Hello,

We make battery-powered electronic locks for flats and small offices. For the next lock we need a small DC gear motor with an output pinion that drives the bolt's rack both ways. We plan 500,000 locks a year, with one unit in each, and want to pay no more than USD 2.50 per unit, lead included.

The unit lies in a pocket at most 33 mm long, 16 mm high and 24 mm deep, pinion included. The pinion's axis runs along the depth. We shape the pocket to your housing, and our lid traps it there, so it needs no fixing holes. The pinion belongs near one end and the lead at the other. The rack and its guide leave no room for a support beyond the pinion. The rack is to ISO 53, module 0.9, 20 degrees, made for an 11-tooth pinion, with its pitch line 5.27 mm from the pinion's axis.

The supply is 3 to 6 V from three or four cells. We need 80 rpm without load at 4.5 V, and 4 N at the rack over the whole voltage range, in strokes of about a second. Our board reverses the motor, can give 0.5 A, and cuts the current within a second of a stall. The rack runs into a hard stop at the end of its stroke, on fresh cells too, and the gears must survive that.

The lock sits on the inside of the door. It sees humid air but no spray, so you needn't seal it. People sleep behind these doors, so please keep the whine down. Units do get dropped on the assembly line.

We need a red and a black wire with at least 55 mm outside the housing, ending in a two-way PH plug of 2.0 mm pitch for our board. Fitters tug on the lead when they plug it in.

Please let us know what you propose.

Kind regards

# The design

**What the rack asks, and what its stop does**

An 11-tooth pinion of module 0.9 rolls on a rack at a radius of 4.95 mm, so 4 N takes 4 × 4.95 = 20 mN m. I allow 28 mN m for friction in the rack and bushes.

The stop is the harder case. The motor's rotor is still spinning when the rack halts, and I estimate the blow at 0.35 N m on 6 V, still to be tested. That is 0.35 / 0.0045 = 78 N on an output wheel of 4.5 mm pitch radius. A steady stall on 6 V gives only about 0.1 N m. A slip clutch would soften the blow, but it costs parts and room, so the gears must take it.

**Motor and ratio**

A flat-sided N10 motor, 12 x 10 x 12 mm, is a stock item and comes with its brass pinion fitted. At 4.5 V it runs at 15,400 rpm and stalls at 0.6 mN m and 0.3 A. A 15 mm motor of the same section would take the housing to 24 mm, the whole depth allowed, for torque that isn't needed.

A ratio of 192 gives 15,400 / 192 = 80 rpm. With 90% for each of four meshes, the stall torque is 0.6 × 192 × 0.9⁴, or about 75 mN m. On 3 V it is still 50 mN m, against the 28 needed.

**Keeping the pinion inside the depth**

On a flat housing as deep as this motor needs, 21 mm, the pinion would add its 4.3 mm width and a 0.5 mm gap: 25.8 mm, over the limit. So the housing is stepped. The motor stands in a 21 mm deep block, and the pinion sits over a part 14.7 mm deep, with its front 1.5 mm below the block's face.

The motor points backward. If it pointed forward, the back wall, terminals and can would put its face at 14.7 mm. A plate, two wheels with their gaps, a wall and the pinion would then bring the depth to 24.3 mm. Pointing backward, the two fast stages lie against the back wall, and the second cluster's long pinion reaches forward beside the motor to the two slow ones.

**Four stages in a zigzag**

Three stages would need wheels of about 62, 62 and 45 teeth. Their centre distances add up to 22.5 mm, and such tall wheels can hardly be staggered, so the unit would pass 34 mm. Four stages of 10:36, 10:40, 10:40 and 9:30 keep the wheels small.

In a straight line even these need 20.45 mm between motor and output, and a housing of 33.85 mm. Zigzagged between the top and bottom walls they span 16.6 mm, and the housing is 30 mm long.

The first three stages have module 0.2 and the last 0.3, with 3.2 mm of face width. Every pinion in the train has a positive profile shift of 0.55 module. At 10 teeth about 0.41 is needed to avoid undercut, and the rim between tooth roots and bore stays 0.28 mm thick.

**Acetal where it is fast, steel where it is loaded**

Worked back through the ratios, the blow puts 1.8 N on the first wheel's teeth. With a form factor of about 3, that is 1.8 / (1.0 × 0.2) × 3 = 27 MPa. Acetal yields at about 65 MPa and quietens the fastest mesh, but its fatigue under repeated blows is still to be tested. The second wheel sees 6.6 N, or 90 MPa on its 1.1 mm width, which is too much for acetal. From there on the gears are steel.

The first pinion and second cluster are hardened 42CrMo4. The third cluster and the output wheel are case-hardened 16MnCr5, because their flanks take the full blow.

The steel gears are metal injection moulded. The clusters' pinions start flush with their wheels, so a hob would have no run-out and each cluster would become two parts and a press joint. At 500,000 a year the moulds pay for themselves, and the price aim favours one piece.

**Pins, bushes and the overhung pinion**

The clusters turn on bought hardened pins pressed into the body. The last mesh alone loads pin 3 with 83 N, 6.6 mm from one support and 2.0 mm from the other. The moment is 83 × 6.6 × 2.0 / 8.6 = 127 N mm, or 750 MPa in a 1.2 mm pin. A 1 mm pin would see 1,300 MPa, so only the two faster pins are 1 mm. The mesh before can add 150 MPa to pin 3; steel of 60 HRC bears about 2,000 MPa once, but fatigue must still be worked out.

The output shaft is one piece with its wheel and runs in sintered bronze bushes, 2 x 4 x 3 behind and 4 x 6 x 3 in front. The rack pushes 4.95 mm beyond the middle of the front bush, and the bushes stand 9.7 mm apart. The 75 N tooth force at the stop therefore becomes 75 × 14.65 / 9.7 = 113 N there. The last mesh can add up to 55 N, so the pressure is at most 168 / (4 × 3) = 14 MPa.

The output pinion is pressed onto a 3 mm square. Eight small ribs in its socket are crushed, which removes the play, and an M1.6 screw only keeps it on.

**One plate for motor and pins**

A stamped brass plate, 0.8 mm thick, carries the motor and fits over pins 1 and 3. The motor's nose and pin 1 sit in holes of the same plate, so the fastest mesh doesn't depend on two mouldings. Pin 3 passes through a slot that points at pin 1. It clocks the plate without straining the pins.

**Two moulded shells**

Zinc shells would be stiffer, but the price decides for PA6-GF30. Thread-forming screws go straight into it, and the bushes press into moulded seats whose flats crush, so nothing is machined. The shells part 9.3 mm from the back. Ribs in the cover stand 0.15 mm from the motor to catch it in a fall.

**The lead**

Both wires arch over the motor's end cap, run back along its flat side and leave through a notch in the end wall. The notch is open to the seam, so a lead with its plug already on can be laid in. A bead of UV-curing adhesive on the motor's flat is meant to take the fitter's tug.

**Assembly from one side**

- Pins and rear bush are pressed into the body.
- The first wheel is pressed onto its pinion, and clusters 1 and 2 drop onto their pins.
- The motor comes down already screwed to its plate, with its lead soldered and bedded. Two screws hold the plate.
- Cluster 3, the output shaft and the cover with its front bush follow, then four case screws.
- The output pinion is pressed on while an anvil holds the shaft through a hole in the back wall, and its screw goes in last.

The teeth are greased on the way. With the four case screws out, the cover lifts off with the output shaft and its pinion still in it. At this price, though, a faulty unit is replaced, not repaired.

**Check against the brief**

- Size: met, 30 x 14.2 x 21 mm of the 33 x 16 x 24 allowed, with the pinion inside it.
- Rack fit, pinion and lead at opposite ends, no outer support: met, with the pitch line at 4.95 + 0.36 × 0.9 = 5.27 mm, if the rack runs across the housing's height; please confirm that. Along its length, the rack would meet the raised block 9.4 mm from the pinion's axis.
- 80 rpm at 4.5 V: missed; the ratio gives 80 rpm at the motor's free speed, before the gears' own drag. Before release the first wheel must lose some of its 36 teeth, how many to be settled by measuring that drag. The model still has all 36.
- 4 N from 3 to 6 V: to be tested; the stall torque on 3 V is 1.8 times the need. Under load the pinion then turns at about 53 × (1 - 28 / 50) = 23 rpm, or 12 mm of rack in a second; whether that is a full stroke depends on the bolt's travel, which I need from you.
- Current: met, 0.3 × 6 / 4.5 = 0.4 A of your 0.5 A at a 6 V stall, if the board lets the motor stop before it reverses.
- Hard stop: to be tested. I estimate 240 MPa at the roots of the last mesh and up to 1,760 MPa on its flanks, which is high even for case-hardened steel. The mesh before it comes close to that, with a pinion of softer steel. Before release the second cluster must change to 16MnCr5 too, and both meshes be worked out for the number of strokes you expect, with wider teeth if they fail.
- Noise, humid air, falls and tugs on the lead: to be tested. Phosphated gears and inhibited grease are there against rust.
- Lead: met, about 65 mm outside, with the PH plug.
- Price: not costed; quotes must show whether it keeps to USD 2.50. The stock motor, moulded shells, one-piece gears and one-sided assembly serve it.

The fine teeth are the price of the small size. At module 0.2 the centres may spread by only about 0.1 mm. The seats of pins 1 and 3 must therefore lie within 0.11 mm zones measured from pin 2, and the gear bores within -0.02/+0.04 mm. That is closer than mouldings are usually held, and it needs measuring on every new tool. Even so, a seat and two bores at their worst add up to 0.055 + 0.04 + 0.045 = 0.14 mm, so these limits have yet to be tightened.

design.py (build123d, millimetres) builds the pieces and their assembly, and ends with product, the parts list, where each made piece names the folder of its shop programs. Its other words: bodies: what moves as one, the first standing still; joins: how the copies of a body hold; joints: a tree, each at 0 in the pose drawn; couples: gears, screws, belts and cables; cables: drawn only; order: each copy with the way it comes from, and how far; show: about six seconds of the product at work; stands: false if it is held, hung or bolted down; mounted: what a wall, door or bench holds; part_of: the larger machine; in_place: wound, tied or threaded where it sits; carries: the load of its use; yearly: how many are made in a year; spec: the ratings, loads, sizes and flows of such a product; drives: what moves each axis; tools: tool points with their payload; tolerances: datums, sizes and fits that matter, by piece. Part 1 of 2:

FILE: design.py
"""Door-lock gear motor: a flat-sided DC motor, four spur stages and an 11-tooth pinion in a stepped housing."""

import math

from build123d import *


# The housing and all in it are drawn as they are assembled, lying on the back face:
# x runs from the lead's end, y across from mid-height, z from the back face toward the pinion.

# Housing
LENGTH, HEIGHT, DEPTH = 30, 14.2, 21
SEAM = 9.3
STEP_X, STEP_Z = 14.3, 14.7
LEAD_END_R, PINION_END_R, RIM_R = 0.8, 0.5, 0.15
DRAFT = 0.5
NOTCH_DEEP, NOTCH_WIDE, NOTCH_LONG, NOTCH_FLOOR = 1.7, 7.4, 7.7, 3.6
PANEL_X, PANEL_WIDE, PANEL_HIGH, PANEL_DEEP = 9.4, 3.8, 12.3, 0.15
WALL, FACE_WALL, BACK_WALL, RIB, INSIDE_R = 0.9, 1.0, 1.2, 0.9, 0.25
LEAD_IN, SMALL_LEAD_IN, SLIP = 0.3, 0.1, 0.05
CRUSH_FLATS, BUSH_PRESS = 12, 0.06  # flats in the bushes' seats, and the interference across them

# Case screws
SCREW_INSET = 1.6
SCREW_SEAT, COUNTERBORE_D = 13.9, 2.1  # the deep holes take a PH000 driver with a 1.5 bar
SCREW_HEAD_D, SCREW_HEAD_H = 2.0, 0.6
SCREW_D, SCREW_L, SCREW_PITCH, SCREW_FREE_D, SCREW_PILOT_D = 1.4, 8, 0.45, 1.55, 1.2
BODY_BOSS_R, COVER_BOSS_R = 1.45, 1.8
SCREWS = [(x, y) for x in (SCREW_INSET, LENGTH - SCREW_INSET) for y in (HEIGHT / 2 - SCREW_INSET, SCREW_INSET - HEIGHT / 2)]

# Gear train, 192 to 1: module, pinion teeth, wheel teeth and face width of each stage
STAGES = [(0.2, 10, 36, 1.0), (0.2, 10, 40, 1.1), (0.2, 10, 40, 1.5), (0.3, 9, 30, 3.2)]
# The teeth are deep. At module 0.2 the contact ratio is 1.5, and still over 1 with the centres 0.1 further apart
# (the play of two bores, and 0.05 on the pins' places); 0.05 closer, flanks and roots are still free
PRESSURE_ANGLE = 20
SHIFT, PINION_ADDENDUM, TIP_CLEARANCE, BACKLASH = 0.55, 1.45, 0.07, 0.05  # the first two in modules
GAP, END_PLAY = 0.3, 0.1  # between wheels and walls, and at each end of a hub
MOTOR_X, OUTPUT_X = 7.1, 23.7
FIRST_ANGLE, LAST_ANGLE = -27, 197  # from the motor to pin 1, from the output to pin 3

# Pins 1 to 3: diameter and length; the third is thicker, for the blow at the end of the rack's stroke
SHORT_PIN, LONG_PIN, THICK_PIN = (1.0, 4.4), (1.0, 10), (1.2, 13)
PIN_FLOOR, PIN_BOSS_D, PIN_PAD_D, PIN_POINT = 0.5, 3.0, 2.2, 0.25
SEAT_PLAY, BORE_PLAY, THICK_PLAY = 0.02, 0.04, 0.05  # on the diameter: in body and plate; in gears and cover; in the third cluster
PIN_KNURL, PIN_RIDGES, PIN_RIDGE_WIDE = 0.06, 8, 0.24  # the knurl at each pin's foot cuts into the body
# The fine meshes need the pins' seats and the gears' bores closer than mouldings are usually held
PIN_ZONE, BORE_BAND = 0.11, (-0.02, 0.04)  # diameter of the zone for pins 1 and 3, placed from pin 2; under and over on a finished bore

# Hubs, pockets and gates of the gears
HUB_D, HUB_FLATS, HUB_PRESS, SLEEVE_D, SHOULDER_D = 3.6, 1.9, 0.04, 2.1, 3.9
CORING_R, CORING_WIDE, CORING_SHARE = 2.7, 1.0, 0.4  # ring pocket that evens a steel wheel's section
GATE_SUNK, GATE_WELL_D = 0.3, 0.9  # each gate lies this far behind the face that runs, and outside it
HUB_GATE_R, CLUSTER_GATE_R, CLUSTER_GATES = 1.45, 1.6, 3
WHEEL_GATE_R, WHEEL_GATE_SUNK, OUT_GATE_R, OUT_GATE_WELL_D = 2.0, 0.2, 3.0, 1.4
GREASE_BEAD_D = 0.4

# Middle plate, whose edge shows in the notch
PLATE_T, PLATE_END, PLATE_WIDE, PLATE_R, PLATE_PASS_D = 0.8, 21.1, 12.1, 0.5, 3.2
PLATE_NECK_X, PLATE_NECK_WIDE = 3.3, 7.7
PLATE_SLOT, PLATE_SINK = 0.08, 0.15  # travel each way in the slot of pin 3; countersink under the hole of pin 1
PLATE_SCREWS = [(15.9, -4.45), (19.4, 4.45)]
PLATE_SCREW_L, PLATE_SCREW_HEAD_D, PLATE_SCREW_HEAD_H, PLATE_SCREW_FREE_D, PLATE_BOSS_D = 4, 2.4, 0.4, 1.6, 2.6
LEDGE_X, LEDGE_PRESS, LIP_BACK = 4.6, 0.04, 0.4  # the screws spring the motor's end of the plate onto ledges that stand proud

# N10 motor, measured from the face of its can
CAN_D, CAN_FLATS, CAN_L, CAN_WALL, CAN_FACE = 12, 10, 12, 0.5, 1.3
NOSE_D, NOSE_H, TAIL_D, TAIL_H = 4, 0.7, 4, 0.6
CAP_L, CAP_RIM, CAP_FLOOR, CAP_WALL = 2.6, 1.0, 1.2, 0.6
MOTOR_SHAFT_D, MOTOR_SHAFT_OUT, MOTOR_BUSH_D, MOTOR_BUSH_L, ROTOR_PLAY = 1.0, 3.5, 3, 1.3, 0.08
MAGNET_Z, MAGNET_L, MAGNET_R, MAGNET_ARC = 2, 7, 3.9, 100
CORE_Z, CORE_L, CORE_R, POLE_WIDE, SHOE_T, SHOE_ARC = 3.2, 4.4, 3.7, 1.2, 0.6, 96
COIL_FROM, COIL_TO, COIL_BUILD = 1.2, 2.6, 0.8
COMMUTATOR_D, COMMUTATOR_Z, COMMUTATOR_L, RISER_R, RISER_T = 1.8, 8.8, 1.9, 1.8, 0.4
TAB_Y, TAB_WIDE, TAB_OUT, BRUSH_T, BRUSH_Z, BRUSH_WIDE = 4.2, 1.4, 1.5, 0.2, 9.6, 0.8
MOTOR_PINION_L = 2.0
MOTOR_ROOM, TAIL_STOP_WALL = 0.15, 0.8  # to the stops in the cover

# M1.6 screws of the motor, which end just inside the can's tapped face, and of the pinion
M_D, M_PITCH = 1.6, 0.35
MOTOR_SCREW_Y, MOTOR_SCREW_L, MOTOR_SCREW_HEAD_D, MOTOR_SCREW_HEAD_H, MOTOR_SCREW_FREE_D = 4.5, 2, 2.4, 0.5, 1.7
PINION_SCREW_HEAD_D, PINION_SCREW_HEAD_H, PINION_SCREW_ANGLE = 3.9, 0.6, -13
PINION_SCREW_L, PINION_SCREW_FREE_D = 4, 1.8

# Bearings of the output shaft: bore, outside diameter, length
FRONT_BUSH, REAR_BUSH = (4, 6, 3), (2, 4, 3)
BUSH_LIP, BUSH_PROUD, SHAFT_FREE_D, ANVIL_D = 0.8, 0.2, 4.4, 2.4

# Output shaft, in one piece with its wheel
JOURNAL_PLAY, NECK_D, COLLAR_D, SQUARE = 0.04, 2.7, 5.2, 3.0
TAP_DEPTH, DRILL_DEPTH, TAP_SINK_D = 3.8, 4.8, 1.9

# Output pinion; it meshes with a module 0.9 rack of 20 degrees (ISO 53), whose pitch line lies 5.27 from the axis
OUT_MODULE, OUT_TEETH, OUT_SHIFT, OUT_THINNING, OUT_TIP_D, OUT_ROOT_D = 0.9, 11, 0.36, 0.12, 12.1, 8.1
OUT_WIDE, OUT_STAND_OFF, OUT_ANGLE, OUT_TIP_R, OUT_EDGE = 4.3, 0.5, 13, 0.22, 0.08
RECESS_D, RECESS_DEEP = 4.2, 0.6
OUT_WEB, SQUARE_PLAY, CORNER_PRESS = 0.9, 0.06, 0.02
# Two ribs on each flat of its socket, and how far the square crushes each
CRUSH_RIB_D, CRUSH_RIB_SPAN, CRUSH_RIB_PRESS = 0.4, 1.7, 0.035

# Plug; it mates with a two-way PH header of 2.0 pitch
PLUG_PITCH, PLUG_LONG, PLUG_WIDE, PLUG_THICK, PLUG_EDGE = 2.0, 6.85, 5.0, 2.9, 0.3
FLANGE_WIDE, FLANGE_HIGH, FLANGE_T, FLANGE_GAP, BUMP_H = 5.8, 3.9, 0.7, 2.6, 0.75
CELL_WIDE, CELL_HIGH, LANCE_WIDE, LANCE_FROM, LANCE_TO, WINDOW_TO = 1.5, 1.8, 1.1, 2.0, 4.4, 5.4
HUMP_R, HUMP_H = 0.8, 0.5
CELL_LONG, MOUTH, HEADER_PIN, CRIMP_FROM, CRIMP_L = 6.25, 0.8, 0.5, 0.8, 2
PLUG_AT, PLUG_TURN = (35.5, 35.1, 33.1), (-110, 68, -126)

# Lead, in the frame of the product: the middle of the pair, from the window round its loop to the plug
WIRE_D, TWIST_R, TWIST_PITCH, TWISTS = 0.9, 0.5, 9.6, 5
LEAD = [(0.3, 15.6, 7.3), (-2.1, 16.9, 8.3), (-4.1, 16.9, 10.4), (-5.6, 16.6, 13.3), (-6, 17.3, 16.4), (-4.8, 19.8, 19.8), (-2.3, 22.7, 22.6),
        (0.7, 25, 25.3), (4.4, 27, 27.5), (8.5, 28.7, 29.3), (12.8, 30, 30.7), (17.2, 31.2, 32), (21.7, 32.2, 32.9), (26.3, 33.2, 33.3)]
LOOP_L, LOOP_TWIST, TWIST_ZERO = 15.8, 135, (0.5, 0.7, -0.5)  # the loop's length and slack twist; the red wire's side where it ends
BEND_R, WIRE_ROOM = 3.0, 0.4  # inside the housing: the arch over the motor, and the air above it
BED_Z, BED_L, BED_WIDE, BED_HIGH = 10.5, 5, 3.6, 0.75  # strain relief: adhesive that beds both wires on the motor's flat

# Levels above the back face, and places across
WHEEL_1_Z = BACK_WALL + GAP
WHEEL_2_Z = WHEEL_1_Z + STAGES[0][3] + GAP
PLATE_Z = WHEEL_2_Z + STAGES[1][3] + GAP
PAD_1_Z, PAD_2_Z, PAD_3_Z = WHEEL_1_Z - END_PLAY, WHEEL_2_Z - END_PLAY, WHEEL_2_Z - GAP
MOTOR_Z = PLATE_Z + PLATE_T
WHEEL_3_Z = MOTOR_Z + PLATE_SCREW_HEAD_H + GAP
WHEEL_4_Z = WHEEL_3_Z + STAGES[2][3] + GAP
COLLAR_Z = WHEEL_4_Z + STAGES[3][3]
PINION_2_TOP, PINION_3_TOP = WHEEL_4_Z, COLLAR_Z + LEAD_IN
FRONT_BUSH_Z = STEP_Z - BUSH_LIP - FRONT_BUSH[2]
NECK_Z = BACK_WALL + REAR_BUSH[2] + END_PLAY
SHAFT_FOOT = BACK_WALL + GAP
OUT_Z = STEP_Z + OUT_STAND_OFF
OUT_SEAT = OUT_Z + OUT_WIDE - RECESS_DEEP
SHAFT_TOP = OUT_SEAT - OUT_WEB
LOW_CEILING, HIGH_CEILING = STEP_Z - FACE_WALL, DEPTH - FACE_WALL
INSIDE_Y, MID_WALL_Y = HEIGHT / 2 - WALL, HEIGHT / 2 - WALL / 2
NEAR_FLAT_X = MOTOR_X - CAN_FLATS / 2
WIRE_X = NEAR_FLAT_X - SLIP - WIRE_D / 2

# Axes
CENTRES = [module * (small + large) / 2 for module, small, large, _ in STAGES]
RATIOS = [large / small for _, small, large, _ in STAGES]
MOTOR_AXIS, OUTPUT_AXIS = Vector(MOTOR_X, 0), Vector(OUTPUT_X, 0)
PIN_1 = MOTOR_AXIS + Vector(CENTRES[0], 0).rotate(Axis.Z, FIRST_ANGLE)
PIN_3 = OUTPUT_AXIS + Vector(CENTRES[3], 0).rotate(Axis.Z, LAST_ANGLE)
SPAN = PIN_3 - PIN_1
SPREAD = math.degrees(math.acos((CENTRES[1] ** 2 + SPAN.length ** 2 - CENTRES[2] ** 2) / (2 * CENTRES[1] * SPAN.length)))
PIN_2 = PIN_1 + SPAN.normalized().rotate(Axis.Z, SPREAD) * CENTRES[1]
AXES = [MOTOR_AXIS, PIN_1, PIN_2, PIN_3, OUTPUT_AXIS]

# Tongues of the cover, which reach into the body round the output shaft and locate it there
SIDE_TONGUE_WIDE, FAR_TONGUE_Y, TONGUE_L, RIB_OUT, RIB_STEP = 1.4, 3.2, 1.3, 1.0, 0.1
POCKET_D, CRADLE_Y = 12.3, 2.2  # the motor's pocket, and the ribs at its far flat

UP = (Align.CENTER, Align.CENTER, Align.MIN)
DOWN = (Align.CENTER, Align.CENTER, Align.MAX)


# ---------------------------------------------------------------- sketches and features

def patch(x0, x1, y0, y1):
    """A rectangle between these edges."""
    with BuildSketch() as sketch:
        with Locations((x0, y0)):
            Rectangle(x1 - x0, y1 - y0, align=Align.MIN)
    return sketch.sketch


def disc(centre, diameter):
    with BuildSketch() as sketch:
        with Locations(centre):
            Circle(diameter / 2)
    return sketch.sketch


def drafted(sketch, base, tip):
    """A prism from the level base to the level tip, narrowing by the mould's draft."""
    with BuildPart() as prism:
        extrude(sketch, abs(tip - base), taper=DRAFT)
        if tip < base:
            mirror(about=Plane.XY, mode=Mode.REPLACE)
    return Pos(0, 0, base) * prism.part


def bore(diameter, mouth, floor, lead_in=LEAD_IN):
    """The room of a hole from the level mouth to the level floor, with its lead-in."""
    r, way = diameter / 2, math.copysign(lead_in, floor - mouth)
    with BuildPart() as room:
        with BuildSketch(Plane.XZ):
            with BuildLine():
                Polyline((0, mouth), (r + lead_in, mouth), (r, mouth + way), (r, floor), (0, floor), close=True)
            make_face()
        revolve()
    return room.part


def crush_seat(diameter, mouth, floor):
    """The room of a moulded press seat: its flats are crushed, and the arcs between them stand clear."""
    r, way = diameter / 2, math.copysign(2 * LEAD_IN, floor - mouth)
    with BuildPart() as room:
        with BuildSketch(Plane.XY.offset(mouth)):
            Circle(r + BUSH_PRESS / 2)
            RegularPolygon(r - BUSH_PRESS / 2, CRUSH_FLATS, major_radius=False, mode=Mode.INTERSECT)
        extrude(amount=floor - mouth)
        with BuildSketch(Plane.XZ):
            with BuildLine():
                Polyline((0, mouth), (r + LEAD_IN, mouth), (r - LEAD_IN, mouth + way), (0, mouth + way), close=True)
            make_face()
        revolve()
    return room.part


def tooth_outline(module, teeth, shift, tip_r, root_r, thinning=0):
    """Involute teeth with full round roots, the first on +x; shift and thinning are in modules."""
    angle, pitch = math.radians(PRESSURE_ANGLE), 2 * math.pi / teeth
    base_r = module * teeth / 2 * math.cos(angle)
    half = (math.pi / 2 + 2 * shift * math.tan(angle) - thinning) / teeth + math.tan(angle) - angle
    rolls = [math.sqrt((tip_r / base_r) ** 2 - 1) * (k / 7) ** 0.8 for k in range(8)]
    flank = [(base_r * math.hypot(1, roll), half - roll + math.atan(roll)) for roll in rolls]

    def at(r, turn):
        return r * math.cos(turn), r * math.sin(turn)

    with BuildLine() as tooth:
        for side in (-1, 1):
            Spline(*[at(r, side * turn) for r, turn in flank])
        ThreePointArc(at(tip_r, -flank[-1][1]), at(tip_r, 0), at(tip_r, flank[-1][1]))
        ThreePointArc(at(base_r, half), at(root_r, pitch / 2), at(base_r, pitch - half))
    with BuildSketch() as sketch:
        add(Face(Wire([edge.rotate(Axis.Z, 360 * k / teeth) for k in range(teeth) for edge in tooth.edges()])))
    return sketch.sketch


def tip_radii(stage):
    """Of pinion and wheel; the wheel's tips reach to where the pinion's involute begins."""
    module, small, large, _ = STAGES[stage]
    angle = math.radians(PRESSURE_ANGLE)
    return module * (small / 2 + PINION_ADDENDUM), math.hypot(module * large / 2 * math.cos(angle), CENTRES[stage] * math.sin(angle))


def pinion_teeth(stage, z=0):
    (module, teeth, _, _), (tip_r, mate_r) = STAGES[stage], tip_radii(stage)
    return Pos(0, 0, z) * tooth_outline(module, teeth, SHIFT, tip_r, CENTRES[stage] - mate_r - TIP_CLEARANCE)


def wheel_teeth(stage, z=0):
    (module, _, teeth, _), (mate_r, tip_r) = STAGES[stage], tip_radii(stage)
    return Pos(0, 0, z) * tooth_outline(module, teeth, -SHIFT, tip_r, CENTRES[stage] - mate_r - TIP_CLEARANCE, BACKLASH / module)


def end_chamfer(radius, end, way, size=LEAD_IN):
    """What a chamfer takes off teeth or a shaft of that radius, at the level end, which faces up (way 1) or down (-1)."""
    with BuildPart() as corner:
        with BuildSketch(Plane.XZ):
            with BuildLine():
                Polyline((radius - size, end), (radius + size, end), (radius + size, end - 2 * way * size), close=True)
            make_face()
        revolve()
    return corner.part


def flatted(diameter, flats):
    """A circle with two flats that face along x."""
    with BuildSketch() as sketch:
        Circle(diameter / 2)
        Rectangle(flats, diameter * 2, mode=Mode.INTERSECT)
    return sketch.sketch


def sector(outer_r, inner_r, arc):
    """A part of a ring, about +x."""
    with BuildSketch() as sketch:
        Circle(outer_r)
        Circle(inner_r, mode=Mode.SUBTRACT)
        Polygon((0, 0), *[Vector(2 * outer_r, 0).rotate(Axis.Z, a) for a in (-arc / 2, 0, arc / 2)], align=None, mode=Mode.INTERSECT)
    return sketch.sketch


# ---------------------------------------------------------------- housing

def housing_outline():
    with BuildSketch() as sketch:
        add(patch(0, LENGTH, -HEIGHT / 2, HEIGHT / 2))
        fillet(sketch.vertices().group_by(Axis.X)[0], LEAD_END_R)
        fillet(sketch.vertices().group_by(Axis.X)[-1], PINION_END_R)
    return sketch.sketch


def room_outline(boss_r):
    """The inside of a shell at the seam, between its four screw bosses."""
    with BuildSketch() as sketch:
        add(patch(WALL, LENGTH - WALL, -INSIDE_Y, INSIDE_Y))
        with Locations(*SCREWS):
            Circle(boss_r, mode=Mode.SUBTRACT)
        fillet(sketch.vertices(), 2 * INSIDE_R)
    return sketch.sketch


def rib_x(y, x0, x1, thick=RIB):
    """The plan of a rib that runs along x."""
    return patch(x0, x1, y - thick / 2, y + thick / 2)


def rib_y(x, y0, y1, thick=RIB):
    return patch(x - thick / 2, x + thick / 2, min(y0, y1), max(y0, y1))


def tongue(sketch, tip):
    """A part of the cover that reaches past the seam into the body, with a lead-in."""
    with BuildPart() as finger:
        add(drafted(sketch, SEAM, tip))
        chamfer(finger.edges().group_by(Axis.Z)[0], LEAD_IN)
    return finger.part


def notch():
    """It is open to the seam, so that the lead is laid in from there."""
    return drafted(patch(-NOTCH_DEEP, NOTCH_DEEP, -NOTCH_WIDE / 2, NOTCH_WIDE / 2), 0, SEAM)


def bridge():
    """The part of the cover's end wall that shuts the notch above the lead; its edge is round where the wires turn out."""
    wide = NOTCH_WIDE - 2 * (SEAM * math.tan(math.radians(DRAFT)) + SLIP)
    with BuildPart() as wall:
        add(drafted(rib_x(0, 0, WALL, wide), SEAM, NOTCH_LONG))
        chamfer(wall.edges().group_by(Axis.Z)[0].filter_by(Axis.X), 2 * SMALL_LEAD_IN)
        fillet(wall.edges().group_by(Axis.Z)[0].sort_by(Axis.X)[-1], WALL / 2)
    return wall.part


def body_skin():
    with BuildPart() as skin:
        add(drafted(housing_outline(), SEAM, 0))
        fillet(skin.edges().group_by(Axis.Z)[0], RIM_R)
        add(notch(), mode=Mode.SUBTRACT)
    return skin.part


def body_room():
    with BuildPart() as room:
        add(drafted(room_outline(BODY_BOSS_R), SEAM, BACK_WALL))
        fillet(room.edges().group_by(Axis.Z)[0], INSIDE_R)
    return room.part


def make_body():
    bush_top, ledge_z = BACK_WALL + REAR_BUSH[2], PLATE_Z + LEDGE_PRESS
    cheeks, stop_x = NOTCH_WIDE + 2 * WALL, OUTPUT_X - SIDE_TONGUE_WIDE / 2 - SLIP - RIB / 2
    with BuildPart() as body:
        add(body_skin())
        add(body_room(), mode=Mode.SUBTRACT)
        # The notch's floor stops short of the plate; its cheeks run on beside the window
        add(drafted(rib_x(0, WALL / 2, NOTCH_DEEP + LIP_BACK + WALL / 2, cheeks), BACK_WALL, NOTCH_FLOOR))
        add(drafted(rib_x(0, WALL / 2, NOTCH_DEEP - 2 * SLIP, cheeks), NOTCH_FLOOR, NOTCH_LONG - GAP))
        add(notch(), mode=Mode.SUBTRACT)
        # A lip behind the floor shuts the gear room; it and two ledges carry the motor's end of the plate
        add(drafted(rib_x(0, NOTCH_DEEP + LIP_BACK, NOTCH_DEEP + LIP_BACK + WALL, cheeks + RIB), BACK_WALL, ledge_z))
        for side in (1, -1):
            add(drafted(rib_y(LEDGE_X, side * (INSIDE_Y - RIB_OUT), side * MID_WALL_Y), BACK_WALL, ledge_z))
        # Bosses of the plate's screws
        for x, y in PLATE_SCREWS:
            add(drafted(disc((x, y), PLATE_BOSS_D) + rib_y(x, y, math.copysign(MID_WALL_Y, y), PLATE_BOSS_D), BACK_WALL, PLATE_Z))
        # Ribs that the cover's side tongues lie against
        for side in (1, -1):
            add(drafted(rib_y(stop_x, side * (INSIDE_Y - RIB_OUT), side * MID_WALL_Y), BACK_WALL, SEAM - SMALL_LEAD_IN))
        # Seat of the rear bush, tied to three walls; a press's anvil reaches the shaft through its floor
        add(drafted(rib_y(stop_x, -MID_WALL_Y, MID_WALL_Y), BACK_WALL, WHEEL_2_Z))
        add(drafted(rib_x(0, OUTPUT_X, LENGTH - WALL / 2), BACK_WALL, WHEEL_2_Z))
        add(drafted(disc(OUTPUT_AXIS, REAR_BUSH[1] + 2 * FACE_WALL), BACK_WALL, bush_top))
        with Locations(OUTPUT_AXIS):
            add(crush_seat(REAR_BUSH[1], bush_top, BACK_WALL), mode=Mode.SUBTRACT)
            Cylinder(ANVIL_D / 2, BACK_WALL, align=UP, mode=Mode.SUBTRACT)
        # Blind seats of the gear pins; the second is thickened where the first wheel leaves room
        add(drafted(disc(PIN_2, PIN_BOSS_D) - disc(PIN_1, 2 * CENTRES[1] - PIN_PAD_D + SLIP), BACK_WALL, PAD_3_Z - SMALL_LEAD_IN))
        add(drafted(rib_x(PIN_3.Y, PIN_3.X, OUTPUT_X - REAR_BUSH[1] / 2), BACK_WALL, PAD_3_Z - GAP))
        for pin, size, boss_d, mouth in ((PIN_1, SHORT_PIN, PIN_PAD_D, PAD_1_Z), (PIN_2, LONG_PIN, PIN_PAD_D, PAD_2_Z), (PIN_3, THICK_PIN, PIN_BOSS_D, PAD_3_Z)):
            add(drafted(disc(pin, boss_d), BACK_WALL, mouth))
            with Locations(pin):
                add(bore(size[0] + SEAT_PLAY, mouth, PIN_FLOOR, SMALL_LEAD_IN), mode=Mode.SUBTRACT)
        # Pilot holes of the case screws and the plate's screws
        with Locations(*SCREWS):
            add(bore(SCREW_PILOT_D, SEAM, BACK_WALL, 2 * SMALL_LEAD_IN), mode=Mode.SUBTRACT)
        with Locations(*PLATE_SCREWS):
            add(bore(SCREW_PILOT_D, PLATE_Z, PIN_FLOOR, 2 * SMALL_LEAD_IN), mode=Mode.SUBTRACT)
        # Lead-in for the plate along the rim
        with BuildSketch(Plane.YZ.offset(PLATE_NECK_X - GAP / 2)):
            Polygon((-INSIDE_Y - LEAD_IN, SEAM), (-INSIDE_Y + LEAD_IN, SEAM - 4 * LEAD_IN), (INSIDE_Y - LEAD_IN, SEAM - 4 * LEAD_IN), (INSIDE_Y + LEAD_IN, SEAM), align=None)
        extrude(amount=PLATE_END - PLATE_NECK_X + GAP, mode=Mode.SUBTRACT)
    return body.part


def step(x, z):
    """All that lies beyond x and in front of z."""
    return drafted(patch(x, 2 * LENGTH, -HEIGHT, HEIGHT), DEPTH, z)


def cover_skin():
    with BuildPart() as skin:
        add(drafted(housing_outline(), SEAM, DEPTH))
        add(step(STEP_X, STEP_Z), mode=Mode.SUBTRACT)
        step_wall = skin.faces().filter_by(lambda face: face.normal_at().X > 0.9).sort_by(Axis.Z)[-1]
        fillet(step_wall.edges().sort_by(SortBy.LENGTH)[:2], PINION_END_R)
        fillet(skin.edges().group_by(Axis.Z)[-1], RIM_R)
        shallow_face = skin.faces().filter_by(Plane.XY).sort_by(Axis.Z)[1]
        fillet(shallow_face.edges().filter_by(lambda edge: edge.center().X > STEP_X + 1), RIM_R)
        # Label panel
        add(drafted(rib_y(PANEL_X, -PANEL_HIGH / 2, PANEL_HIGH / 2, PANEL_WIDE), DEPTH, DEPTH - PANEL_DEEP), mode=Mode.SUBTRACT)
        # All four screws seat at one level, so those of the raised face lie deep
        with Locations(*[(x, y, SCREW_SEAT) for x, y in SCREWS]):
            Cylinder(COUNTERBORE_D / 2, DEPTH, align=UP, mode=Mode.SUBTRACT)
    return skin.part


def cover_room():
    with BuildPart() as room:
        add(drafted(room_outline(COVER_BOSS_R), SEAM, HIGH_CEILING))
        add(step(STEP_X - WALL, LOW_CEILING), mode=Mode.SUBTRACT)
        fillet(room.edges().group_by(Axis.Z)[-1], INSIDE_R)
        low_ceiling = room.faces().filter_by(Plane.XY).sort_by(Axis.Z)[1]
        fillet(low_ceiling.edges().filter_by(lambda edge: edge.center().X > STEP_X), INSIDE_R)
        # The motor's pocket takes a little off the two bosses beside it
        add(drafted(Pos(MOTOR_AXIS) * flatted(POCKET_D, CAN_FLATS), SEAM, MOTOR_Z + CAN_L + GAP))
    return room.part


def make_cover():
    flat_far, step_wall, end_wall = MOTOR_X + CAN_FLATS / 2 + MOTOR_ROOM, STEP_X - WALL / 2, LENGTH - WALL
    tail_stop, bush_mouth = MOTOR_Z + CAN_L + TAIL_H + MOTOR_ROOM, FRONT_BUSH_Z + BUSH_PROUD
    long_pins = ((PIN_2, LONG_PIN, PINION_2_TOP + END_PLAY), (PIN_3, THICK_PIN, PINION_3_TOP + END_PLAY))
    with BuildPart() as cover:
        add(cover_skin())
        add(cover_room(), mode=Mode.SUBTRACT)
        # The bridge keeps the cover from turning about its four tongues; behind it the wall is plain, and passes clear of the wires
        add(bridge())
        # Side and end ribs with their tongues
        for side in (1, -1):
            add(drafted(rib_y(OUTPUT_X, side * (INSIDE_Y - RIB_OUT - RIB_STEP / 2), side * MID_WALL_Y, SIDE_TONGUE_WIDE + 2 * RIB_STEP), LOW_CEILING, SEAM))
            add(tongue(rib_y(OUTPUT_X, side * (INSIDE_Y - SLIP - RIB), side * (INSIDE_Y - SLIP), SIDE_TONGUE_WIDE), SEAM - TONGUE_L))
            add(drafted(rib_x(side * FAR_TONGUE_Y, end_wall - RIB_OUT, end_wall + WALL / 2, RIB + 2 * RIB_STEP), LOW_CEILING, SEAM))
            add(tongue(rib_x(side * FAR_TONGUE_Y, end_wall - SLIP - RIB, end_wall - SLIP), SEAM - TONGUE_L))
        # Stops that catch the motor in a fall: two ribs at its far flat and a ring over its tail
        for y in (-CRADLE_Y, CRADLE_Y):
            add(drafted(rib_x(y, flat_far, step_wall), HIGH_CEILING, LOW_CEILING + GAP))
        add(drafted(disc(MOTOR_AXIS, TAIL_D), HIGH_CEILING, tail_stop))
        add(drafted(disc(MOTOR_AXIS, TAIL_D - 2 * TAIL_STOP_WALL), tail_stop, HIGH_CEILING), mode=Mode.SUBTRACT)
        # Bosses for the free ends of pins 2 and 3, each tied to a wall; the first stands on a buttress, the second is tied to the bush's seat
        for pin, _, tip in long_pins:
            add(drafted(disc(pin, PIN_BOSS_D), LOW_CEILING + FACE_WALL / 2, tip))
        add(drafted(rib_x(PIN_2.Y, PIN_2.X - PIN_BOSS_D / 2 - RIB_STEP, step_wall, PIN_BOSS_D - 2 * GAP), HIGH_CEILING, LOW_CEILING + RIB_STEP))
        add(drafted(rib_y(PIN_2.X, PIN_2.Y, MID_WALL_Y), LOW_CEILING, SEAM + GAP))
        add(drafted(rib_y(PIN_3.X, PIN_3.Y, -MID_WALL_Y), LOW_CEILING, bush_mouth + GAP))
        add(drafted(rib_x(PIN_3.Y + GAP, PIN_3.X, OUTPUT_X - FRONT_BUSH[1] / 2, 2 * RIB), LOW_CEILING, bush_mouth + GAP))
        for pin, (diameter, length), tip in long_pins:
            with Locations(pin):
                add(bore(diameter + BORE_PLAY, tip, PIN_FLOOR + length + GAP, 2 * SMALL_LEAD_IN), mode=Mode.SUBTRACT)
        # Seat of the front bush, tied to the top and bottom walls
        add(drafted(rib_y(OUTPUT_X, -MID_WALL_Y, MID_WALL_Y), LOW_CEILING, bush_mouth + GAP))
        add(drafted(disc(OUTPUT_AXIS, FRONT_BUSH[1] + 2 * FACE_WALL), LOW_CEILING, bush_mouth))
        with Locations(OUTPUT_AXIS):
            add(crush_seat(FRONT_BUSH[1], bush_mouth, STEP_Z - BUSH_LIP), mode=Mode.SUBTRACT)
            Cylinder(SHAFT_FREE_D / 2, DEPTH, align=UP, mode=Mode.SUBTRACT)
        with Locations(*[(x, y, SEAM) for x, y in SCREWS]):
            Cylinder(SCREW_FREE_D / 2, SCREW_SEAT - SEAM, align=UP, mode=Mode.SUBTRACT)
    return cover.part


def plate_corners():
    half = [(NOTCH_DEEP, PLATE_NECK_WIDE / 2), (PLATE_NECK_X, PLATE_NECK_WIDE / 2), (PLATE_NECK_X, PLATE_WIDE / 2), (PLATE_END, PLATE_WIDE / 2)]
    return [(x, -y) for x, y in half] + half[::-1]


def plate_holes():
    """Centre and diameter: motor nose, pin 1, the way for the second pinion, motor screws and plate screws."""
    return [((MOTOR_X, 0), NOSE_D + SEAT_PLAY), ((PIN_1.X, PIN_1.Y), SHORT_PIN[0] + SEAT_PLAY), ((PIN_2.X, PIN_2.Y), PLATE_PASS_D),
            *[((MOTOR_X, y), MOTOR_SCREW_FREE_D) for y in (MOTOR_SCREW_Y, -MOTOR_SCREW_Y)], *[(centre, PLATE_SCREW_FREE_D) for centre in PLATE_SCREWS]]


def plate_slot():
    """Both ends and the width of the slot of pin 3. It points at pin 1, so it clocks the plate without straining the pins."""
    travel = SPAN.normalized() * PLATE_SLOT
    return PIN_3 - travel, PIN_3 + travel, THICK_PIN[0] + BORE_PLAY


def make_middle_plate():
    _, end, wide = plate_slot()
    with BuildPart() as plate:
        with BuildSketch() as sketch:
            Polygon(*plate_corners(), align=None)
            fillet(sketch.vertices(), PLATE_R)
            for centre, diameter in plate_holes():
                with Locations(centre):
                    Circle(diameter / 2, mode=Mode.SUBTRACT)
            SlotCenterPoint(PIN_3, end, wide, mode=Mode.SUBTRACT)
        extrude(amount=PLATE_T)
        with Locations(PIN_1):
            add(bore(SHORT_PIN[0] + SEAT_PLAY, 0, PLATE_T, PLATE_SINK), mode=Mode.SUBTRACT)
    return plate.part


# ---------------------------------------------------------------- gears and shaft, each at its level but the first wheel and the output pinion, which start at 0

def gate_wells(radius, count, face_z, deep=GATE_SUNK, diameter=GATE_WELL_D):
    """Wells in a gear's back face, which keep the stubs of its gates below that face."""
    with BuildPart() as wells:
        with Locations((0, 0, face_z)), PolarLocations(radius, count):
            Cone(diameter / 2, diameter / 2 - deep / 4, deep, align=UP)
    return wells.part


def make_first_wheel():
    wide = STAGES[0][3]
    with BuildPart() as wheel:
        extrude(wheel_teeth(0), wide)
        add(end_chamfer(tip_radii(0)[1], wide, 1, 2 * SMALL_LEAD_IN), mode=Mode.SUBTRACT)
        extrude(flatted(HUB_D - HUB_PRESS, HUB_FLATS - HUB_PRESS), wide, mode=Mode.SUBTRACT)
        chamfer(wheel.faces().sort_by(Axis.Z)[-1].inner_wires()[0].edges(), SMALL_LEAD_IN)
        add(gate_wells(WHEEL_GATE_R, 2, 0, WHEEL_GATE_SUNK), mode=Mode.SUBTRACT)
    return wheel.part


def make_first_pinion():
    shoulder, top = WHEEL_1_Z + STAGES[0][3], PLATE_Z - END_PLAY
    with BuildPart() as pinion:
        extrude(Pos(0, 0, WHEEL_1_Z + GATE_SUNK) * flatted(HUB_D, HUB_FLATS), shoulder - WHEEL_1_Z - GATE_SUNK)
        with Locations((0, 0, WHEEL_1_Z)):
            Cone(HUB_FLATS / 2 - SMALL_LEAD_IN, HUB_FLATS / 2 - HUB_PRESS, GATE_SUNK, align=UP)
        extrude(pinion_teeth(1, shoulder), top - shoulder)
        add(end_chamfer(tip_radii(1)[0], top, 1, 2 * SMALL_LEAD_IN), mode=Mode.SUBTRACT)
        add(bore(SHORT_PIN[0] + BORE_PLAY, WHEEL_1_Z, top, SMALL_LEAD_IN), mode=Mode.SUBTRACT)
    return pinion.part


def coring(face_z, wide, way=1):
    """The ring pocket in the front face (way 1) or back face (-1) of a wheel of that width."""
    with BuildPart() as pocket:
        with BuildSketch(Plane.XZ):
            with Locations((CORING_R, face_z)):
                Trapezoid(CORING_WIDE, CORING_SHARE * wide, 80, rotation=90 + 90 * way, align=(Align.CENTER, Align.MIN))
        revolve()
    return pocket.part


def cluster(stage, wheel_z, top):
    """The wheel of one stage with the pinion of the next, whose teeth are chamfered where the next wheel slides on."""
    wheel_top = wheel_z + STAGES[stage][3]
    with BuildPart() as gear:
        extrude(wheel_teeth(stage, wheel_z), wheel_top - wheel_z)
        extrude(pinion_teeth(stage + 1, wheel_top), top - wheel_top)
        add(end_chamfer(tip_radii(stage + 1)[0], top, 1), mode=Mode.SUBTRACT)
        add(coring(wheel_top, STAGES[stage][3]), mode=Mode.SUBTRACT)
    return gear.part


def make_second_cluster():
    """The wheel's flat back runs on the body's pad; the gates lie in wells outside the pad."""
    with BuildPart() as gear:
        add(cluster(1, WHEEL_2_Z, PINION_2_TOP))
        add(gate_wells(CLUSTER_GATE_R, CLUSTER_GATES, WHEEL_2_Z), mode=Mode.SUBTRACT)
        add(bore(LONG_PIN[0] + BORE_PLAY, WHEEL_2_Z, PINION_2_TOP, SMALL_LEAD_IN), mode=Mode.SUBTRACT)
    return gear.part


def make_third_cluster():
    """Its sleeve runs on the plate and lifts the wheel over a screw's head; the gates lie on the shoulder behind the sleeve."""
    foot = MOTOR_Z + END_PLAY
    with BuildPart() as gear:
        add(cluster(2, WHEEL_3_Z, PINION_3_TOP))
        with Locations((0, 0, WHEEL_3_Z)):
            Cylinder(SLEEVE_D / 2, WHEEL_3_Z - foot, align=DOWN)
            Cylinder(SHOULDER_D / 2, WHEEL_3_Z - foot - GATE_SUNK, align=DOWN)
        add(bore(THICK_PIN[0] + THICK_PLAY, foot, PINION_3_TOP, SMALL_LEAD_IN), mode=Mode.SUBTRACT)
    return gear.part


def journals():
    """Diameter and both ends of the rear and of the front journal, which runs on over the corners of the square."""
    return [(REAR_BUSH[0] - JOURNAL_PLAY, SHAFT_FOOT, NECK_Z), (FRONT_BUSH[0] - JOURNAL_PLAY, FRONT_BUSH_Z - END_PLAY, SHAFT_TOP)]


def shaft_blank(stock=0):
    """Shaft and output wheel as they are moulded, with this stock on the journals' radius."""
    (rear_d, _, _), (front_d, collar_top, _) = journals()
    with BuildPart() as shaft:
        extrude(wheel_teeth(3, WHEEL_4_Z), STAGES[3][3])
        add(coring(WHEEL_4_Z, STAGES[3][3], -1), mode=Mode.SUBTRACT)
        for diameter, foot, top in ((rear_d + 2 * stock, SHAFT_FOOT, NECK_Z), (NECK_D, NECK_Z, WHEEL_4_Z),
                                    (COLLAR_D, COLLAR_Z, collar_top), (front_d + 2 * stock, collar_top, STEP_Z)):
            with Locations((0, 0, foot)):
                Cylinder(diameter / 2, top - foot, align=UP)
        # Drive square of the pinion
        with BuildSketch(Plane.XY.offset(STEP_Z)):
            Circle(front_d / 2 + stock)
            Rectangle(SQUARE, SQUARE, mode=Mode.INTERSECT)
        extrude(amount=SHAFT_TOP - STEP_Z)
        add(end_chamfer(front_d / 2, SHAFT_TOP, 1, 2 * LEAD_IN), mode=Mode.SUBTRACT)
        add(end_chamfer(rear_d / 2, SHAFT_FOOT, -1), mode=Mode.SUBTRACT)
    return shaft.part


def make_output_shaft():
    drill_d = M_D - M_PITCH
    with BuildPart() as shaft:
        add(shaft_blank())
        # M1.6 hole of the pinion's screw
        add(bore(M_D, SHAFT_TOP, SHAFT_TOP - TAP_DEPTH, (TAP_SINK_D - M_D) / 2), mode=Mode.SUBTRACT)
        with Locations((0, 0, SHAFT_TOP)):
            Cylinder(drill_d / 2, DRILL_DEPTH, align=DOWN, mode=Mode.SUBTRACT)
        with Locations((0, 0, SHAFT_TOP - DRILL_DEPTH)):
            Cone(0, drill_d / 2, 0.3 * drill_d, align=DOWN, mode=Mode.SUBTRACT)
    return shaft.part


def output_teeth():
    with BuildSketch() as sketch:
        add(tooth_outline(OUT_MODULE, OUT_TEETH, OUT_SHIFT, OUT_TIP_D / 2, OUT_ROOT_D / 2, OUT_THINNING))
        fillet(sketch.vertices().group_by(lambda corner: round(math.hypot(corner.X, corner.Y), 2))[-1], OUT_TIP_R)
    return sketch.sketch


def output_socket():
    """The room of the pinion's square socket. The square's ground corners centre it, and the flats crush its ribs, which leaves no play."""
    deep = SHAFT_TOP - OUT_Z
    with BuildPart() as socket:
        with BuildSketch():
            Circle((FRONT_BUSH[0] - JOURNAL_PLAY - CORNER_PRESS) / 2)
            Rectangle(SQUARE + SQUARE_PLAY, SQUARE + SQUARE_PLAY, mode=Mode.INTERSECT)
        extrude(amount=deep)
        with BuildSketch(Plane.XY.offset(2 * LEAD_IN)):
            with PolarLocations(SQUARE / 2 - CRUSH_RIB_PRESS + CRUSH_RIB_D / 2, 4), GridLocations(0, CRUSH_RIB_SPAN, 1, 2):
                Circle(CRUSH_RIB_D / 2)
        extrude(amount=deep, mode=Mode.SUBTRACT)
    return socket.part


def make_output_pinion():
    with BuildPart() as pinion:
        extrude(output_teeth(), OUT_WIDE)
        chamfer(pinion.edges().group_by(Axis.Z)[-1], OUT_EDGE)
        # The socket's floor stops on the shaft's end, and the screw keeps it there
        add(output_socket(), mode=Mode.SUBTRACT)
        chamfer(pinion.faces().sort_by(Axis.Z)[0].inner_wires()[0].edges(), LEAD_IN)
        add(gate_wells(OUT_GATE_R, 1, 0, diameter=OUT_GATE_WELL_D), mode=Mode.SUBTRACT)
        with Locations((0, 0, OUT_WIDE)):
            CounterBoreHole(PINION_SCREW_FREE_D / 2, RECESS_D / 2, RECESS_DEEP)
    return pinion.part


# ---------------------------------------------------------------- bought parts

def make_motor_can():
    with BuildPart() as can:
        extrude(flatted(CAN_D, CAN_FLATS), CAN_L - CAP_RIM)
        fillet(can.edges().group_by(Axis.Z)[0], 0.4)
        extrude(Pos(0, 0, CAN_FACE) * flatted(CAN_D - 2 * CAN_WALL, CAN_FLATS - 2 * CAN_WALL), CAN_L, mode=Mode.SUBTRACT)
        Cylinder(NOSE_D / 2, NOSE_H, align=DOWN)
        Cylinder(MOTOR_BUSH_D / 2, 4 * CAN_FACE, mode=Mode.SUBTRACT)
        with Locations((0, MOTOR_SCREW_Y), (0, -MOTOR_SCREW_Y)):
            Cylinder(M_D / 2, CAN_FACE, align=UP, mode=Mode.SUBTRACT)
    return can.part


def make_motor_magnet():
    with BuildPart() as magnet:
        extrude(Rot(0, 0, 90) * sector(CAN_D / 2 - CAN_WALL, MAGNET_R, MAGNET_ARC), MAGNET_L)
    return magnet.part


def make_motor_brush():
    """A leaf that bears on the commutator, in one piece with its solder tab."""
    with BuildPart() as brush:
        extrude(Pos(0, 0, BRUSH_Z) * patch(-TAB_WIDE / 2, TAB_WIDE / 2, TAB_Y - BRUSH_T / 2, TAB_Y + BRUSH_T / 2), CAN_L + TAB_OUT - BRUSH_Z)
        extrude(Pos(0, 0, BRUSH_Z) * patch(0, COMMUTATOR_D / 2, TAB_Y - BRUSH_T / 2, TAB_Y + BRUSH_T / 2), BRUSH_WIDE)
        extrude(Pos(0, 0, BRUSH_Z) * patch(COMMUTATOR_D / 2, COMMUTATOR_D / 2 + BRUSH_T, -COMMUTATOR_D / 2, TAB_Y + BRUSH_T / 2), BRUSH_WIDE)
    return brush.part


def make_motor_end_cap():
    with BuildPart() as cap:
        extrude(Pos(0, 0, CAN_L - CAP_RIM) * flatted(CAN_D, CAN_FLATS), CAP_RIM)
        chamfer(cap.edges().group_by(Axis.Z)[-1], 0.4)
        extrude(Pos(0, 0, CAN_L - CAP_L) * flatted(CAN_D - 2 * CAN_WALL, CAN_FLATS - 2 * CAN_WALL), CAP_L - CAP_RIM)
        inset = 2 * (CAN_WALL + CAP_WALL)
        extrude(Pos(0, 0, CAN_L - CAP_L) * flatted(CAN_D - inset, CAN_FLATS - inset), CAP_L - CAP_FLOOR, mode=Mode.SUBTRACT)
        with Locations((0, 0, CAN_L)):
            Cylinder(TAIL_D / 2, TAIL_H, align=UP)
        with Locations((0, 0, CAN_L - CAP_FLOOR)):
            Cylinder(MOTOR_BUSH_D / 2, MOTOR_BUSH_L, align=UP, mode=Mode.SUBTRACT)
        with Locations((0, 0, CAN_L)):
            Cylinder(MOTOR_SHAFT_D * 0.7, 2 * TAIL_H, mode=Mode.SUBTRACT)
        with Locations((0, TAB_Y, CAN_L), (0, -TAB_Y, CAN_L)):
            Box(TAB_WIDE, BRUSH_T, CAP_FLOOR, align=DOWN, mode=Mode.SUBTRACT)
    return cap.part


def make_motor_armature():
    """Shaft with the three-pole laminated core."""
    with BuildPart() as armature:
        with BuildSketch(Plane.XY.offset(CORE_Z)):
            Circle(MOTOR_SHAFT_D)
            with PolarLocations(0, 3):
                Rectangle(CORE_R - SHOE_T / 2, POLE_WIDE, align=(Align.MIN, Align.CENTER))
                add(sector(CORE_R, CORE_R - SHOE_T, SHOE_ARC))
        extrude(amount=CORE_L)
        with Locations((0, 0, -MOTOR_SHAFT_OUT)):
            Cylinder(MOTOR_SHAFT_D / 2, MOTOR_SHAFT_OUT + CAN_L + TAIL_H / 2, align=UP)
        chamfer(armature.edges().group_by(Axis.Z)[0], 0.1)
        # Spacer that takes the end thrust against the front bush
        with Locations((0, 0, CORE_Z)):
            Cylinder(COMMUTATOR_D / 2, CORE_Z + NOSE_H - MOTOR_BUSH_L - ROTOR_PLAY, align=DOWN)
    return armature.part


def make_motor_winding():
    """Three coils in delta, each led to a riser of the three-segment commutator."""
    with BuildPart() as winding:
        with Locations((0, 0, COMMUTATOR_Z)):
            Cylinder(COMMUTATOR_D / 2, COMMUTATOR_L, align=UP)
            Cylinder(RISER_R, RISER_T, align=UP)
            Cylinder(MOTOR_SHAFT_D / 2, COMMUTATOR_L, align=UP, mode=Mode.SUBTRACT)
        with Locations((0, 0, COMMUTATOR_Z + RISER_T)), PolarLocations(COMMUTATOR_D / 2, 3, start_angle=90):
            Box(2 * BRUSH_T, BRUSH_T, COMMUTATOR_L, align=UP, mode=Mode.SUBTRACT)
        for turn in (0, 120, 240):
            with BuildSketch(Plane.YZ.rotated((0, 0, turn)).offset(COIL_FROM)):
                with Locations((0, CORE_Z + CORE_L / 2)):
                    RectangleRounded(POLE_WIDE + 2 * COIL_BUILD, CORE_L + 2 * COIL_BUILD, COIL_BUILD)
                    Rectangle(POLE_WIDE, CORE_L, mode=Mode.SUBTRACT)
            extrude(amount=COIL_TO - COIL_FROM)
        with Locations((0, 0, COMMUTATOR_Z)), PolarLocations(RISER_R - BRUSH_T, 3):
            Box(BRUSH_T, RISER_T, COIL_BUILD, align=DOWN)
    return winding.part


def make_motor_pinion():
    """The motor is sold with it pressed on."""
    with BuildPart() as pinion:
        extrude(pinion_teeth(0), MOTOR_PINION_L)
        add(end_chamfer(tip_radii(0)[0], 0, -1), mode=Mode.SUBTRACT)
        Cylinder(MOTOR_SHAFT_D / 2, MOTOR_PINION_L, align=UP, mode=Mode.SUBTRACT)
    return pinion.part


def ring(inside, outside, length, edge=0.1):
    with BuildPart() as bush:
        Cylinder(outside / 2, length, align=UP)
        Cylinder(inside / 2, length, align=UP, mode=Mode.SUBTRACT)
        chamfer(bush.edges().filter_by(GeomType.CIRCLE), edge)
    return bush.part


def make_motor_bush():
    return ring(MOTOR_SHAFT_D + 0.02, MOTOR_BUSH_D, MOTOR_BUSH_L)


def make_front_bush():
    return ring(*FRONT_BUSH, edge=2 * SMALL_LEAD_IN)


def make_rear_bush():
    return ring(*REAR_BUSH)


def knurled_pin(diameter, length, seat_z):
    """A gear pin with a pointed top, whose knurl ends just inside the mouth of its seat."""
    with BuildPart() as pin:
        Cylinder(diameter / 2, length, align=UP)
        chamfer(pin.edges().sort_by(Axis.Z)[0], SMALL_LEAD_IN)
        chamfer(pin.edges().sort_by(Axis.Z)[-1], PIN_POINT)
        with BuildSketch(Plane.XY.offset(SMALL_LEAD_IN + SLIP)):
            with PolarLocations(diameter / 2 + PIN_KNURL, PIN_RIDGES):
                Polygon((0, 0), (-PIN_RIDGE_WIDE / 2, PIN_RIDGE_WIDE / 2), (-PIN_RIDGE_WIDE / 2, -PIN_RIDGE_WIDE / 2), align=None)
        extrude(amount=seat_z - PIN_FLOOR - 2 * SMALL_LEAD_IN - SLIP)
    return pin.part


def make_short_pin():
    return knurled_pin(*SHORT_PIN, PAD_1_Z)


def make_long_pin():
    return knurled_pin(*LONG_PIN, PAD_2_Z)


def make_thick_pin():
    return knurled_pin(*THICK_PIN, PAD_3_Z)


def make_grease():
    """One dose. Its film on teeth, pins and thrust faces is left out; the bead is the store in a wheel's ring pocket."""
    with BuildPart() as bead:
        Torus(CORING_R, GREASE_BEAD_D / 2, align=UP)
    return bead.part


def make_lead_bedding():
    """A bead of adhesive on the motor's flat, which holds the two wires side by side."""
    with BuildPart() as bed:
        with BuildSketch(Plane.XY.offset(BED_Z)):
            with Locations((NEAR_FLAT_X, 0)):
                Trapezoid(BED_WIDE, BED_HIGH, 50, rotation=90, align=(Align.CENTER, Align.MIN))
            with Locations((WIRE_X, TWIST_R), (WIRE_X, -TWIST_R)):
                Circle(WIRE_D / 2, mode=Mode.SUBTRACT)
        extrude(amount=BED_L)
    return bed.part


def cross_head_screw(diameter, length, head_d, head_h, cross, deep):
    with BuildPart() as screw:
        Cylinder(head_d / 2, head_h, align=UP)
        fillet(screw.edges().group_by(Axis.Z)[-1], head_h / 2.5)
        Cylinder(diameter / 2, length, align=DOWN)
        chamfer(screw.edges().group_by(Axis.Z)[0], diameter / 8)
        for plane in (Plane.XZ, Plane.YZ):
            with BuildSketch(plane):
                Polygon((-cross / 2, head_h), (-cross / 8, head_h - deep), (cross / 8, head_h - deep), (cross / 2, head_h), align=None)
            extrude(amount=cross / 9, both=True, mode=Mode.SUBTRACT)
        with Locations((0, 0, head_h)):
            Cone(cross / 8, cross / 3.3, deep, align=DOWN, mode=Mode.SUBTRACT)
    return screw.part


def make_case_screw():
    return cross_head_screw(SCREW_D, SCREW_L, SCREW_HEAD_D, SCREW_HEAD_H, 1.4, 0.6)


def make_plate_screw():
    return cross_head_screw(SCREW_D, PLATE_SCREW_L, PLATE_SCREW_HEAD_D, PLATE_SCREW_HEAD_H, 1.4, 0.6)


def make_motor_screw():
    return cross_head_screw(M_D, MOTOR_SCREW_L, MOTOR_SCREW_HEAD_D, MOTOR_SCREW_HEAD_H, 1.6, 0.7)


def make_pinion_screw():
    return cross_head_screw(M_D, PINION_SCREW_L, PINION_SCREW_HEAD_D, PINION_SCREW_HEAD_H, 2.3, 1.0)

def make_plug_housing():
    """The wires enter at z = 0; the lances face +y."""
    top = PLUG_THICK / 2
    cells = (-PLUG_PITCH / 2, PLUG_PITCH / 2)
    with BuildPart() as plug:
        Box(PLUG_WIDE, PLUG_THICK, PLUG_LONG, align=UP)
        fillet(plug.edges().group_by(Axis.Z)[-1], PLUG_EDGE)
        # Grip flange with two legs
        with BuildSketch():
            with Locations((0, top + PLUG_EDGE / 2)):
                RectangleRounded(FLANGE_WIDE, FLANGE_HIGH, PLUG_EDGE, align=(Align.CENTER, Align.MAX))
            add(rib_y(0, -FLANGE_HIGH, -top, FLANGE_GAP), mode=Mode.SUBTRACT)
        extrude(amount=FLANGE_T)
        # Bumps at the nose, which polarise it and catch in the header
        with BuildSketch(Plane.XY.offset(WINDOW_TO)):
            with Locations(*[(x, top) for x in cells]):
                Ellipse(CELL_WIDE / 2, BUMP_H)
        extrude(amount=PLUG_LONG - PLUG_EDGE - WINDOW_TO)
        # A round hump on the free end of each lance
        with Locations(*[(x, top + HUMP_H - HUMP_R, LANCE_TO - HUMP_R) for x in cells]):
            Cylinder(HUMP_R, LANCE_WIDE, rotation=(0, 90, 0))
        fillet(plug.edges(Select.LAST).filter_by(GeomType.CIRCLE), PLUG_EDGE / 2)
        with Locations(*[(x, 0) for x in cells]):
            Box(CELL_WIDE, CELL_HIGH, CELL_LONG, align=UP, mode=Mode.SUBTRACT)
            Box(MOUTH, MOUTH, PLUG_LONG, align=UP, mode=Mode.SUBTRACT)
        # Each lance is freed by a U-shaped window
        with BuildSketch(Plane.XZ.offset(-top)):
            for x in cells:
                add(rib_y(x, LANCE_FROM, WINDOW_TO, CELL_WIDE))
                add(rib_y(x, LANCE_FROM, LANCE_TO, LANCE_WIDE), mode=Mode.SUBTRACT)
        extrude(amount=top, mode=Mode.SUBTRACT)
    return plug.part


def make_plug_contact():
    """A crimp barrel and a socket for the header's square pin."""
    with BuildPart() as contact:
        with Locations((0, 0, CRIMP_FROM)):
            Cylinder(CELL_WIDE / 2 - SLIP, LANCE_TO - CRIMP_FROM, align=UP)
            Cylinder(WIRE_D / 2, CRIMP_L, align=UP, mode=Mode.SUBTRACT)
        with Locations((0, 0, LANCE_TO)):
            Box(CELL_WIDE, CELL_HIGH, CELL_LONG - LANCE_TO, align=UP)
            Box(HEADER_PIN, HEADER_PIN, PLUG_LONG, align=UP, mode=Mode.SUBTRACT)
    return contact.part


# ---------------------------------------------------------------- places

HOUSING = Location((0, DEPTH, HEIGHT / 2), (90, 0, 0))
PLUG = Location(PLUG_AT, PLUG_TURN)
FRONT, BACK = [0, -1, 0], [0, 1, 0]


def place(centre=(0, 0), z=0, turn=0):
    x, y = tuple(centre)[:2]
    return HOUSING * Location((x, y, z), (0, 0, turn))


def point(centre, z):
    return list(place(centre, z).position)


def gear_turns():
    """The angle of each axis at which its pinion meshes with the next wheel."""
    turns = [OUT_ANGLE]
    for k in reversed(range(len(STAGES))):
        _, small, large, _ = STAGES[k]
        line = math.degrees(math.atan2((AXES[k] - AXES[k + 1]).Y, (AXES[k] - AXES[k + 1]).X))
        turns.insert(0, (line + 180 - (180 - (line - turns[0]) * large) / small) % (360 / small))
    return turns


TURNS = gear_turns()


def wire(side):
    """One wire from its tab to its contact: side 1 is the red one, -1 the black one."""
    # Inside, it arches slack over the end cap and runs back along the motor's flat, in its bedding; its solder is left out
    crest, window_z = HIGH_CEILING - WIRE_ROOM - WIRE_D / 2, NOTCH_LONG + GAP
    tab, channel = Vector(MOTOR_X, side * TAB_Y), Vector(WIRE_X, side * TWIST_R)
    across, rise = (channel - tab).normalized(), Vector(0, 0, 1)
    inside = [(tab, MOTOR_Z + CAN_L + TAB_OUT - SLIP, across + rise / 3), (channel - across * BEND_R, crest, across),
              (channel, crest - BEND_R, -rise), (channel, BED_Z, -rise), (channel, window_z, -rise)]
    way = [(Vector(point(centre, z)), heading.rotate(Axis.X, 90)) for centre, z, heading in inside]

    # Outside, the pair is twisted right-handed about the lead's middle
    ahead = PLUG.z_axis.direction
    middle = Spline(place((WIRE_X, 0), window_z).position, *LEAD, PLUG_AT, tangents=(Vector(BACK), ahead), tangent_scalars=(1, 1))

    def strand(run):
        twist = 360 * (run - LOOP_L) / TWIST_PITCH
        if twist < 0:
            twist = LOOP_TWIST * math.tanh(twist / LOOP_TWIST)
        along, zero = middle % (run / middle.length), Vector(TWIST_ZERO)
        outward = (zero - along * zero.dot(along)).normalized().rotate(Axis((0, 0, 0), along), twist)
        return middle @ (run / middle.length) + outward * side * TWIST_R

    stride = TWIST_PITCH / 6
    runs = [k * stride for k in range(2, round((LOOP_L + TWISTS * TWIST_PITCH) / stride))]
    way += [(strand(run), strand(run + SLIP) - strand(run - SLIP)) for run in runs]
    mouth = (PLUG * Pos(side * PLUG_PITCH / 2, 0, 0)).position
    way += [(mouth, ahead), (mouth + ahead * (CRIMP_FROM + CRIMP_L), ahead)]
    return [["case", list(at), list(heading.normalized())] for at, heading in way]


if __name__ == "__main__":
    motor, rotor = place(MOTOR_AXIS, MOTOR_Z), place(MOTOR_AXIS, MOTOR_Z, TURNS[0])
    magnet, brush, motor_bush = make_motor_magnet(), make_motor_brush(), make_motor_bush()
    case_screw, plate_screw, motor_screw = make_case_screw(), make_plate_screw(), make_motor_screw()
    grease, contact = make_grease(), make_plug_contact()
    pockets = [(PIN_2, WHEEL_2_Z + (1 - CORING_SHARE) * STAGES[1][3]), (PIN_3, WHEEL_3_Z + (1 - CORING_SHARE) * STAGES[2][3])]
    assembly = Compound(children=[
        place() * make_body(),  # Body-1
        place() * make_cover(),  # Cover-1
        place(z=PLATE_Z) * make_middle_plate(),  # Middle plate-1
        place(PIN_1, PIN_FLOOR) * make_short_pin(),  # Short pin-1
        place(PIN_2, PIN_FLOOR) * make_long_pin(),  # Long pin-1
        place(PIN_3, PIN_FLOOR) * make_thick_pin(),  # Thick pin-1
        place(OUTPUT_AXIS, BACK_WALL) * make_rear_bush(),  # Rear bush-1
        place(OUTPUT_AXIS, FRONT_BUSH_Z) * make_front_bush(),  # Front bush-1
        *[place(centre, MOTOR_Z) * plate_screw for centre in PLATE_SCREWS],  # Plate screw
        *[place(centre, SCREW_SEAT, 30) * case_screw for centre in SCREWS],  # Case screw
        motor * make_motor_can(),  # Motor can-1
        motor * make_motor_end_cap(),  # Motor end cap-1
        *[motor * Location((0, 0, MAGNET_Z), (0, 0, turn)) * magnet for turn in (0, 180)],  # Motor magnet
        *[motor * Rot(0, 0, turn) * brush for turn in (0, 180)],  # Motor brush
        *[motor * Pos(0, 0, z) * motor_bush for z in (-NOSE_H, CAN_L - CAP_FLOOR)],  # Motor bush
        rotor * make_motor_armature(),  # Motor armature-1
        rotor * make_motor_winding(),  # Motor winding-1
        *[place((MOTOR_X, y), PLATE_Z) * Rot(180, 0, 0) * motor_screw for y in (MOTOR_SCREW_Y, -MOTOR_SCREW_Y)],  # Motor screw
        place(MOTOR_AXIS, WHEEL_1_Z, TURNS[0]) * make_motor_pinion(),  # Motor pinion-1
        place(PIN_1, WHEEL_1_Z, TURNS[1]) * make_first_wheel(),  # First wheel-1
        place(PIN_1, 0, TURNS[1]) * make_first_pinion(),  # First pinion-1
        place(PIN_2, 0, TURNS[2]) * make_second_cluster(),  # Second cluster-1
        place(PIN_3, 0, TURNS[3]) * make_third_cluster(),  # Third cluster-1
        *[place(pin, z) * grease for pin, z in pockets],  # Grease
        place(OUTPUT_AXIS, 0, OUT_ANGLE) * make_output_shaft(),  # Output shaft-1
        place(OUTPUT_AXIS, OUT_Z, OUT_ANGLE) * make_output_pinion(),  # Output pinion-1
        place(OUTPUT_AXIS, OUT_SEAT, PINION_SCREW_ANGLE) * make_pinion_screw(),  # Pinion screw-1
        place() * make_lead_bedding(),  # Lead bedding-1
        PLUG * make_plug_housing(),  # Plug housing-1
        *[PLUG * Pos(side * PLUG_PITCH / 2, 0, 0) * contact for side in (1, -1)],  # Plug contact
    ])

MOTOR = "brushed DC motor N10, 12 x 10 x 12, 3 to 6 V, 15400 rpm, 0.6 mN m and 0.3 A at stall on 4.5 V, with brass pinion of 10 teeth, module 0.2"
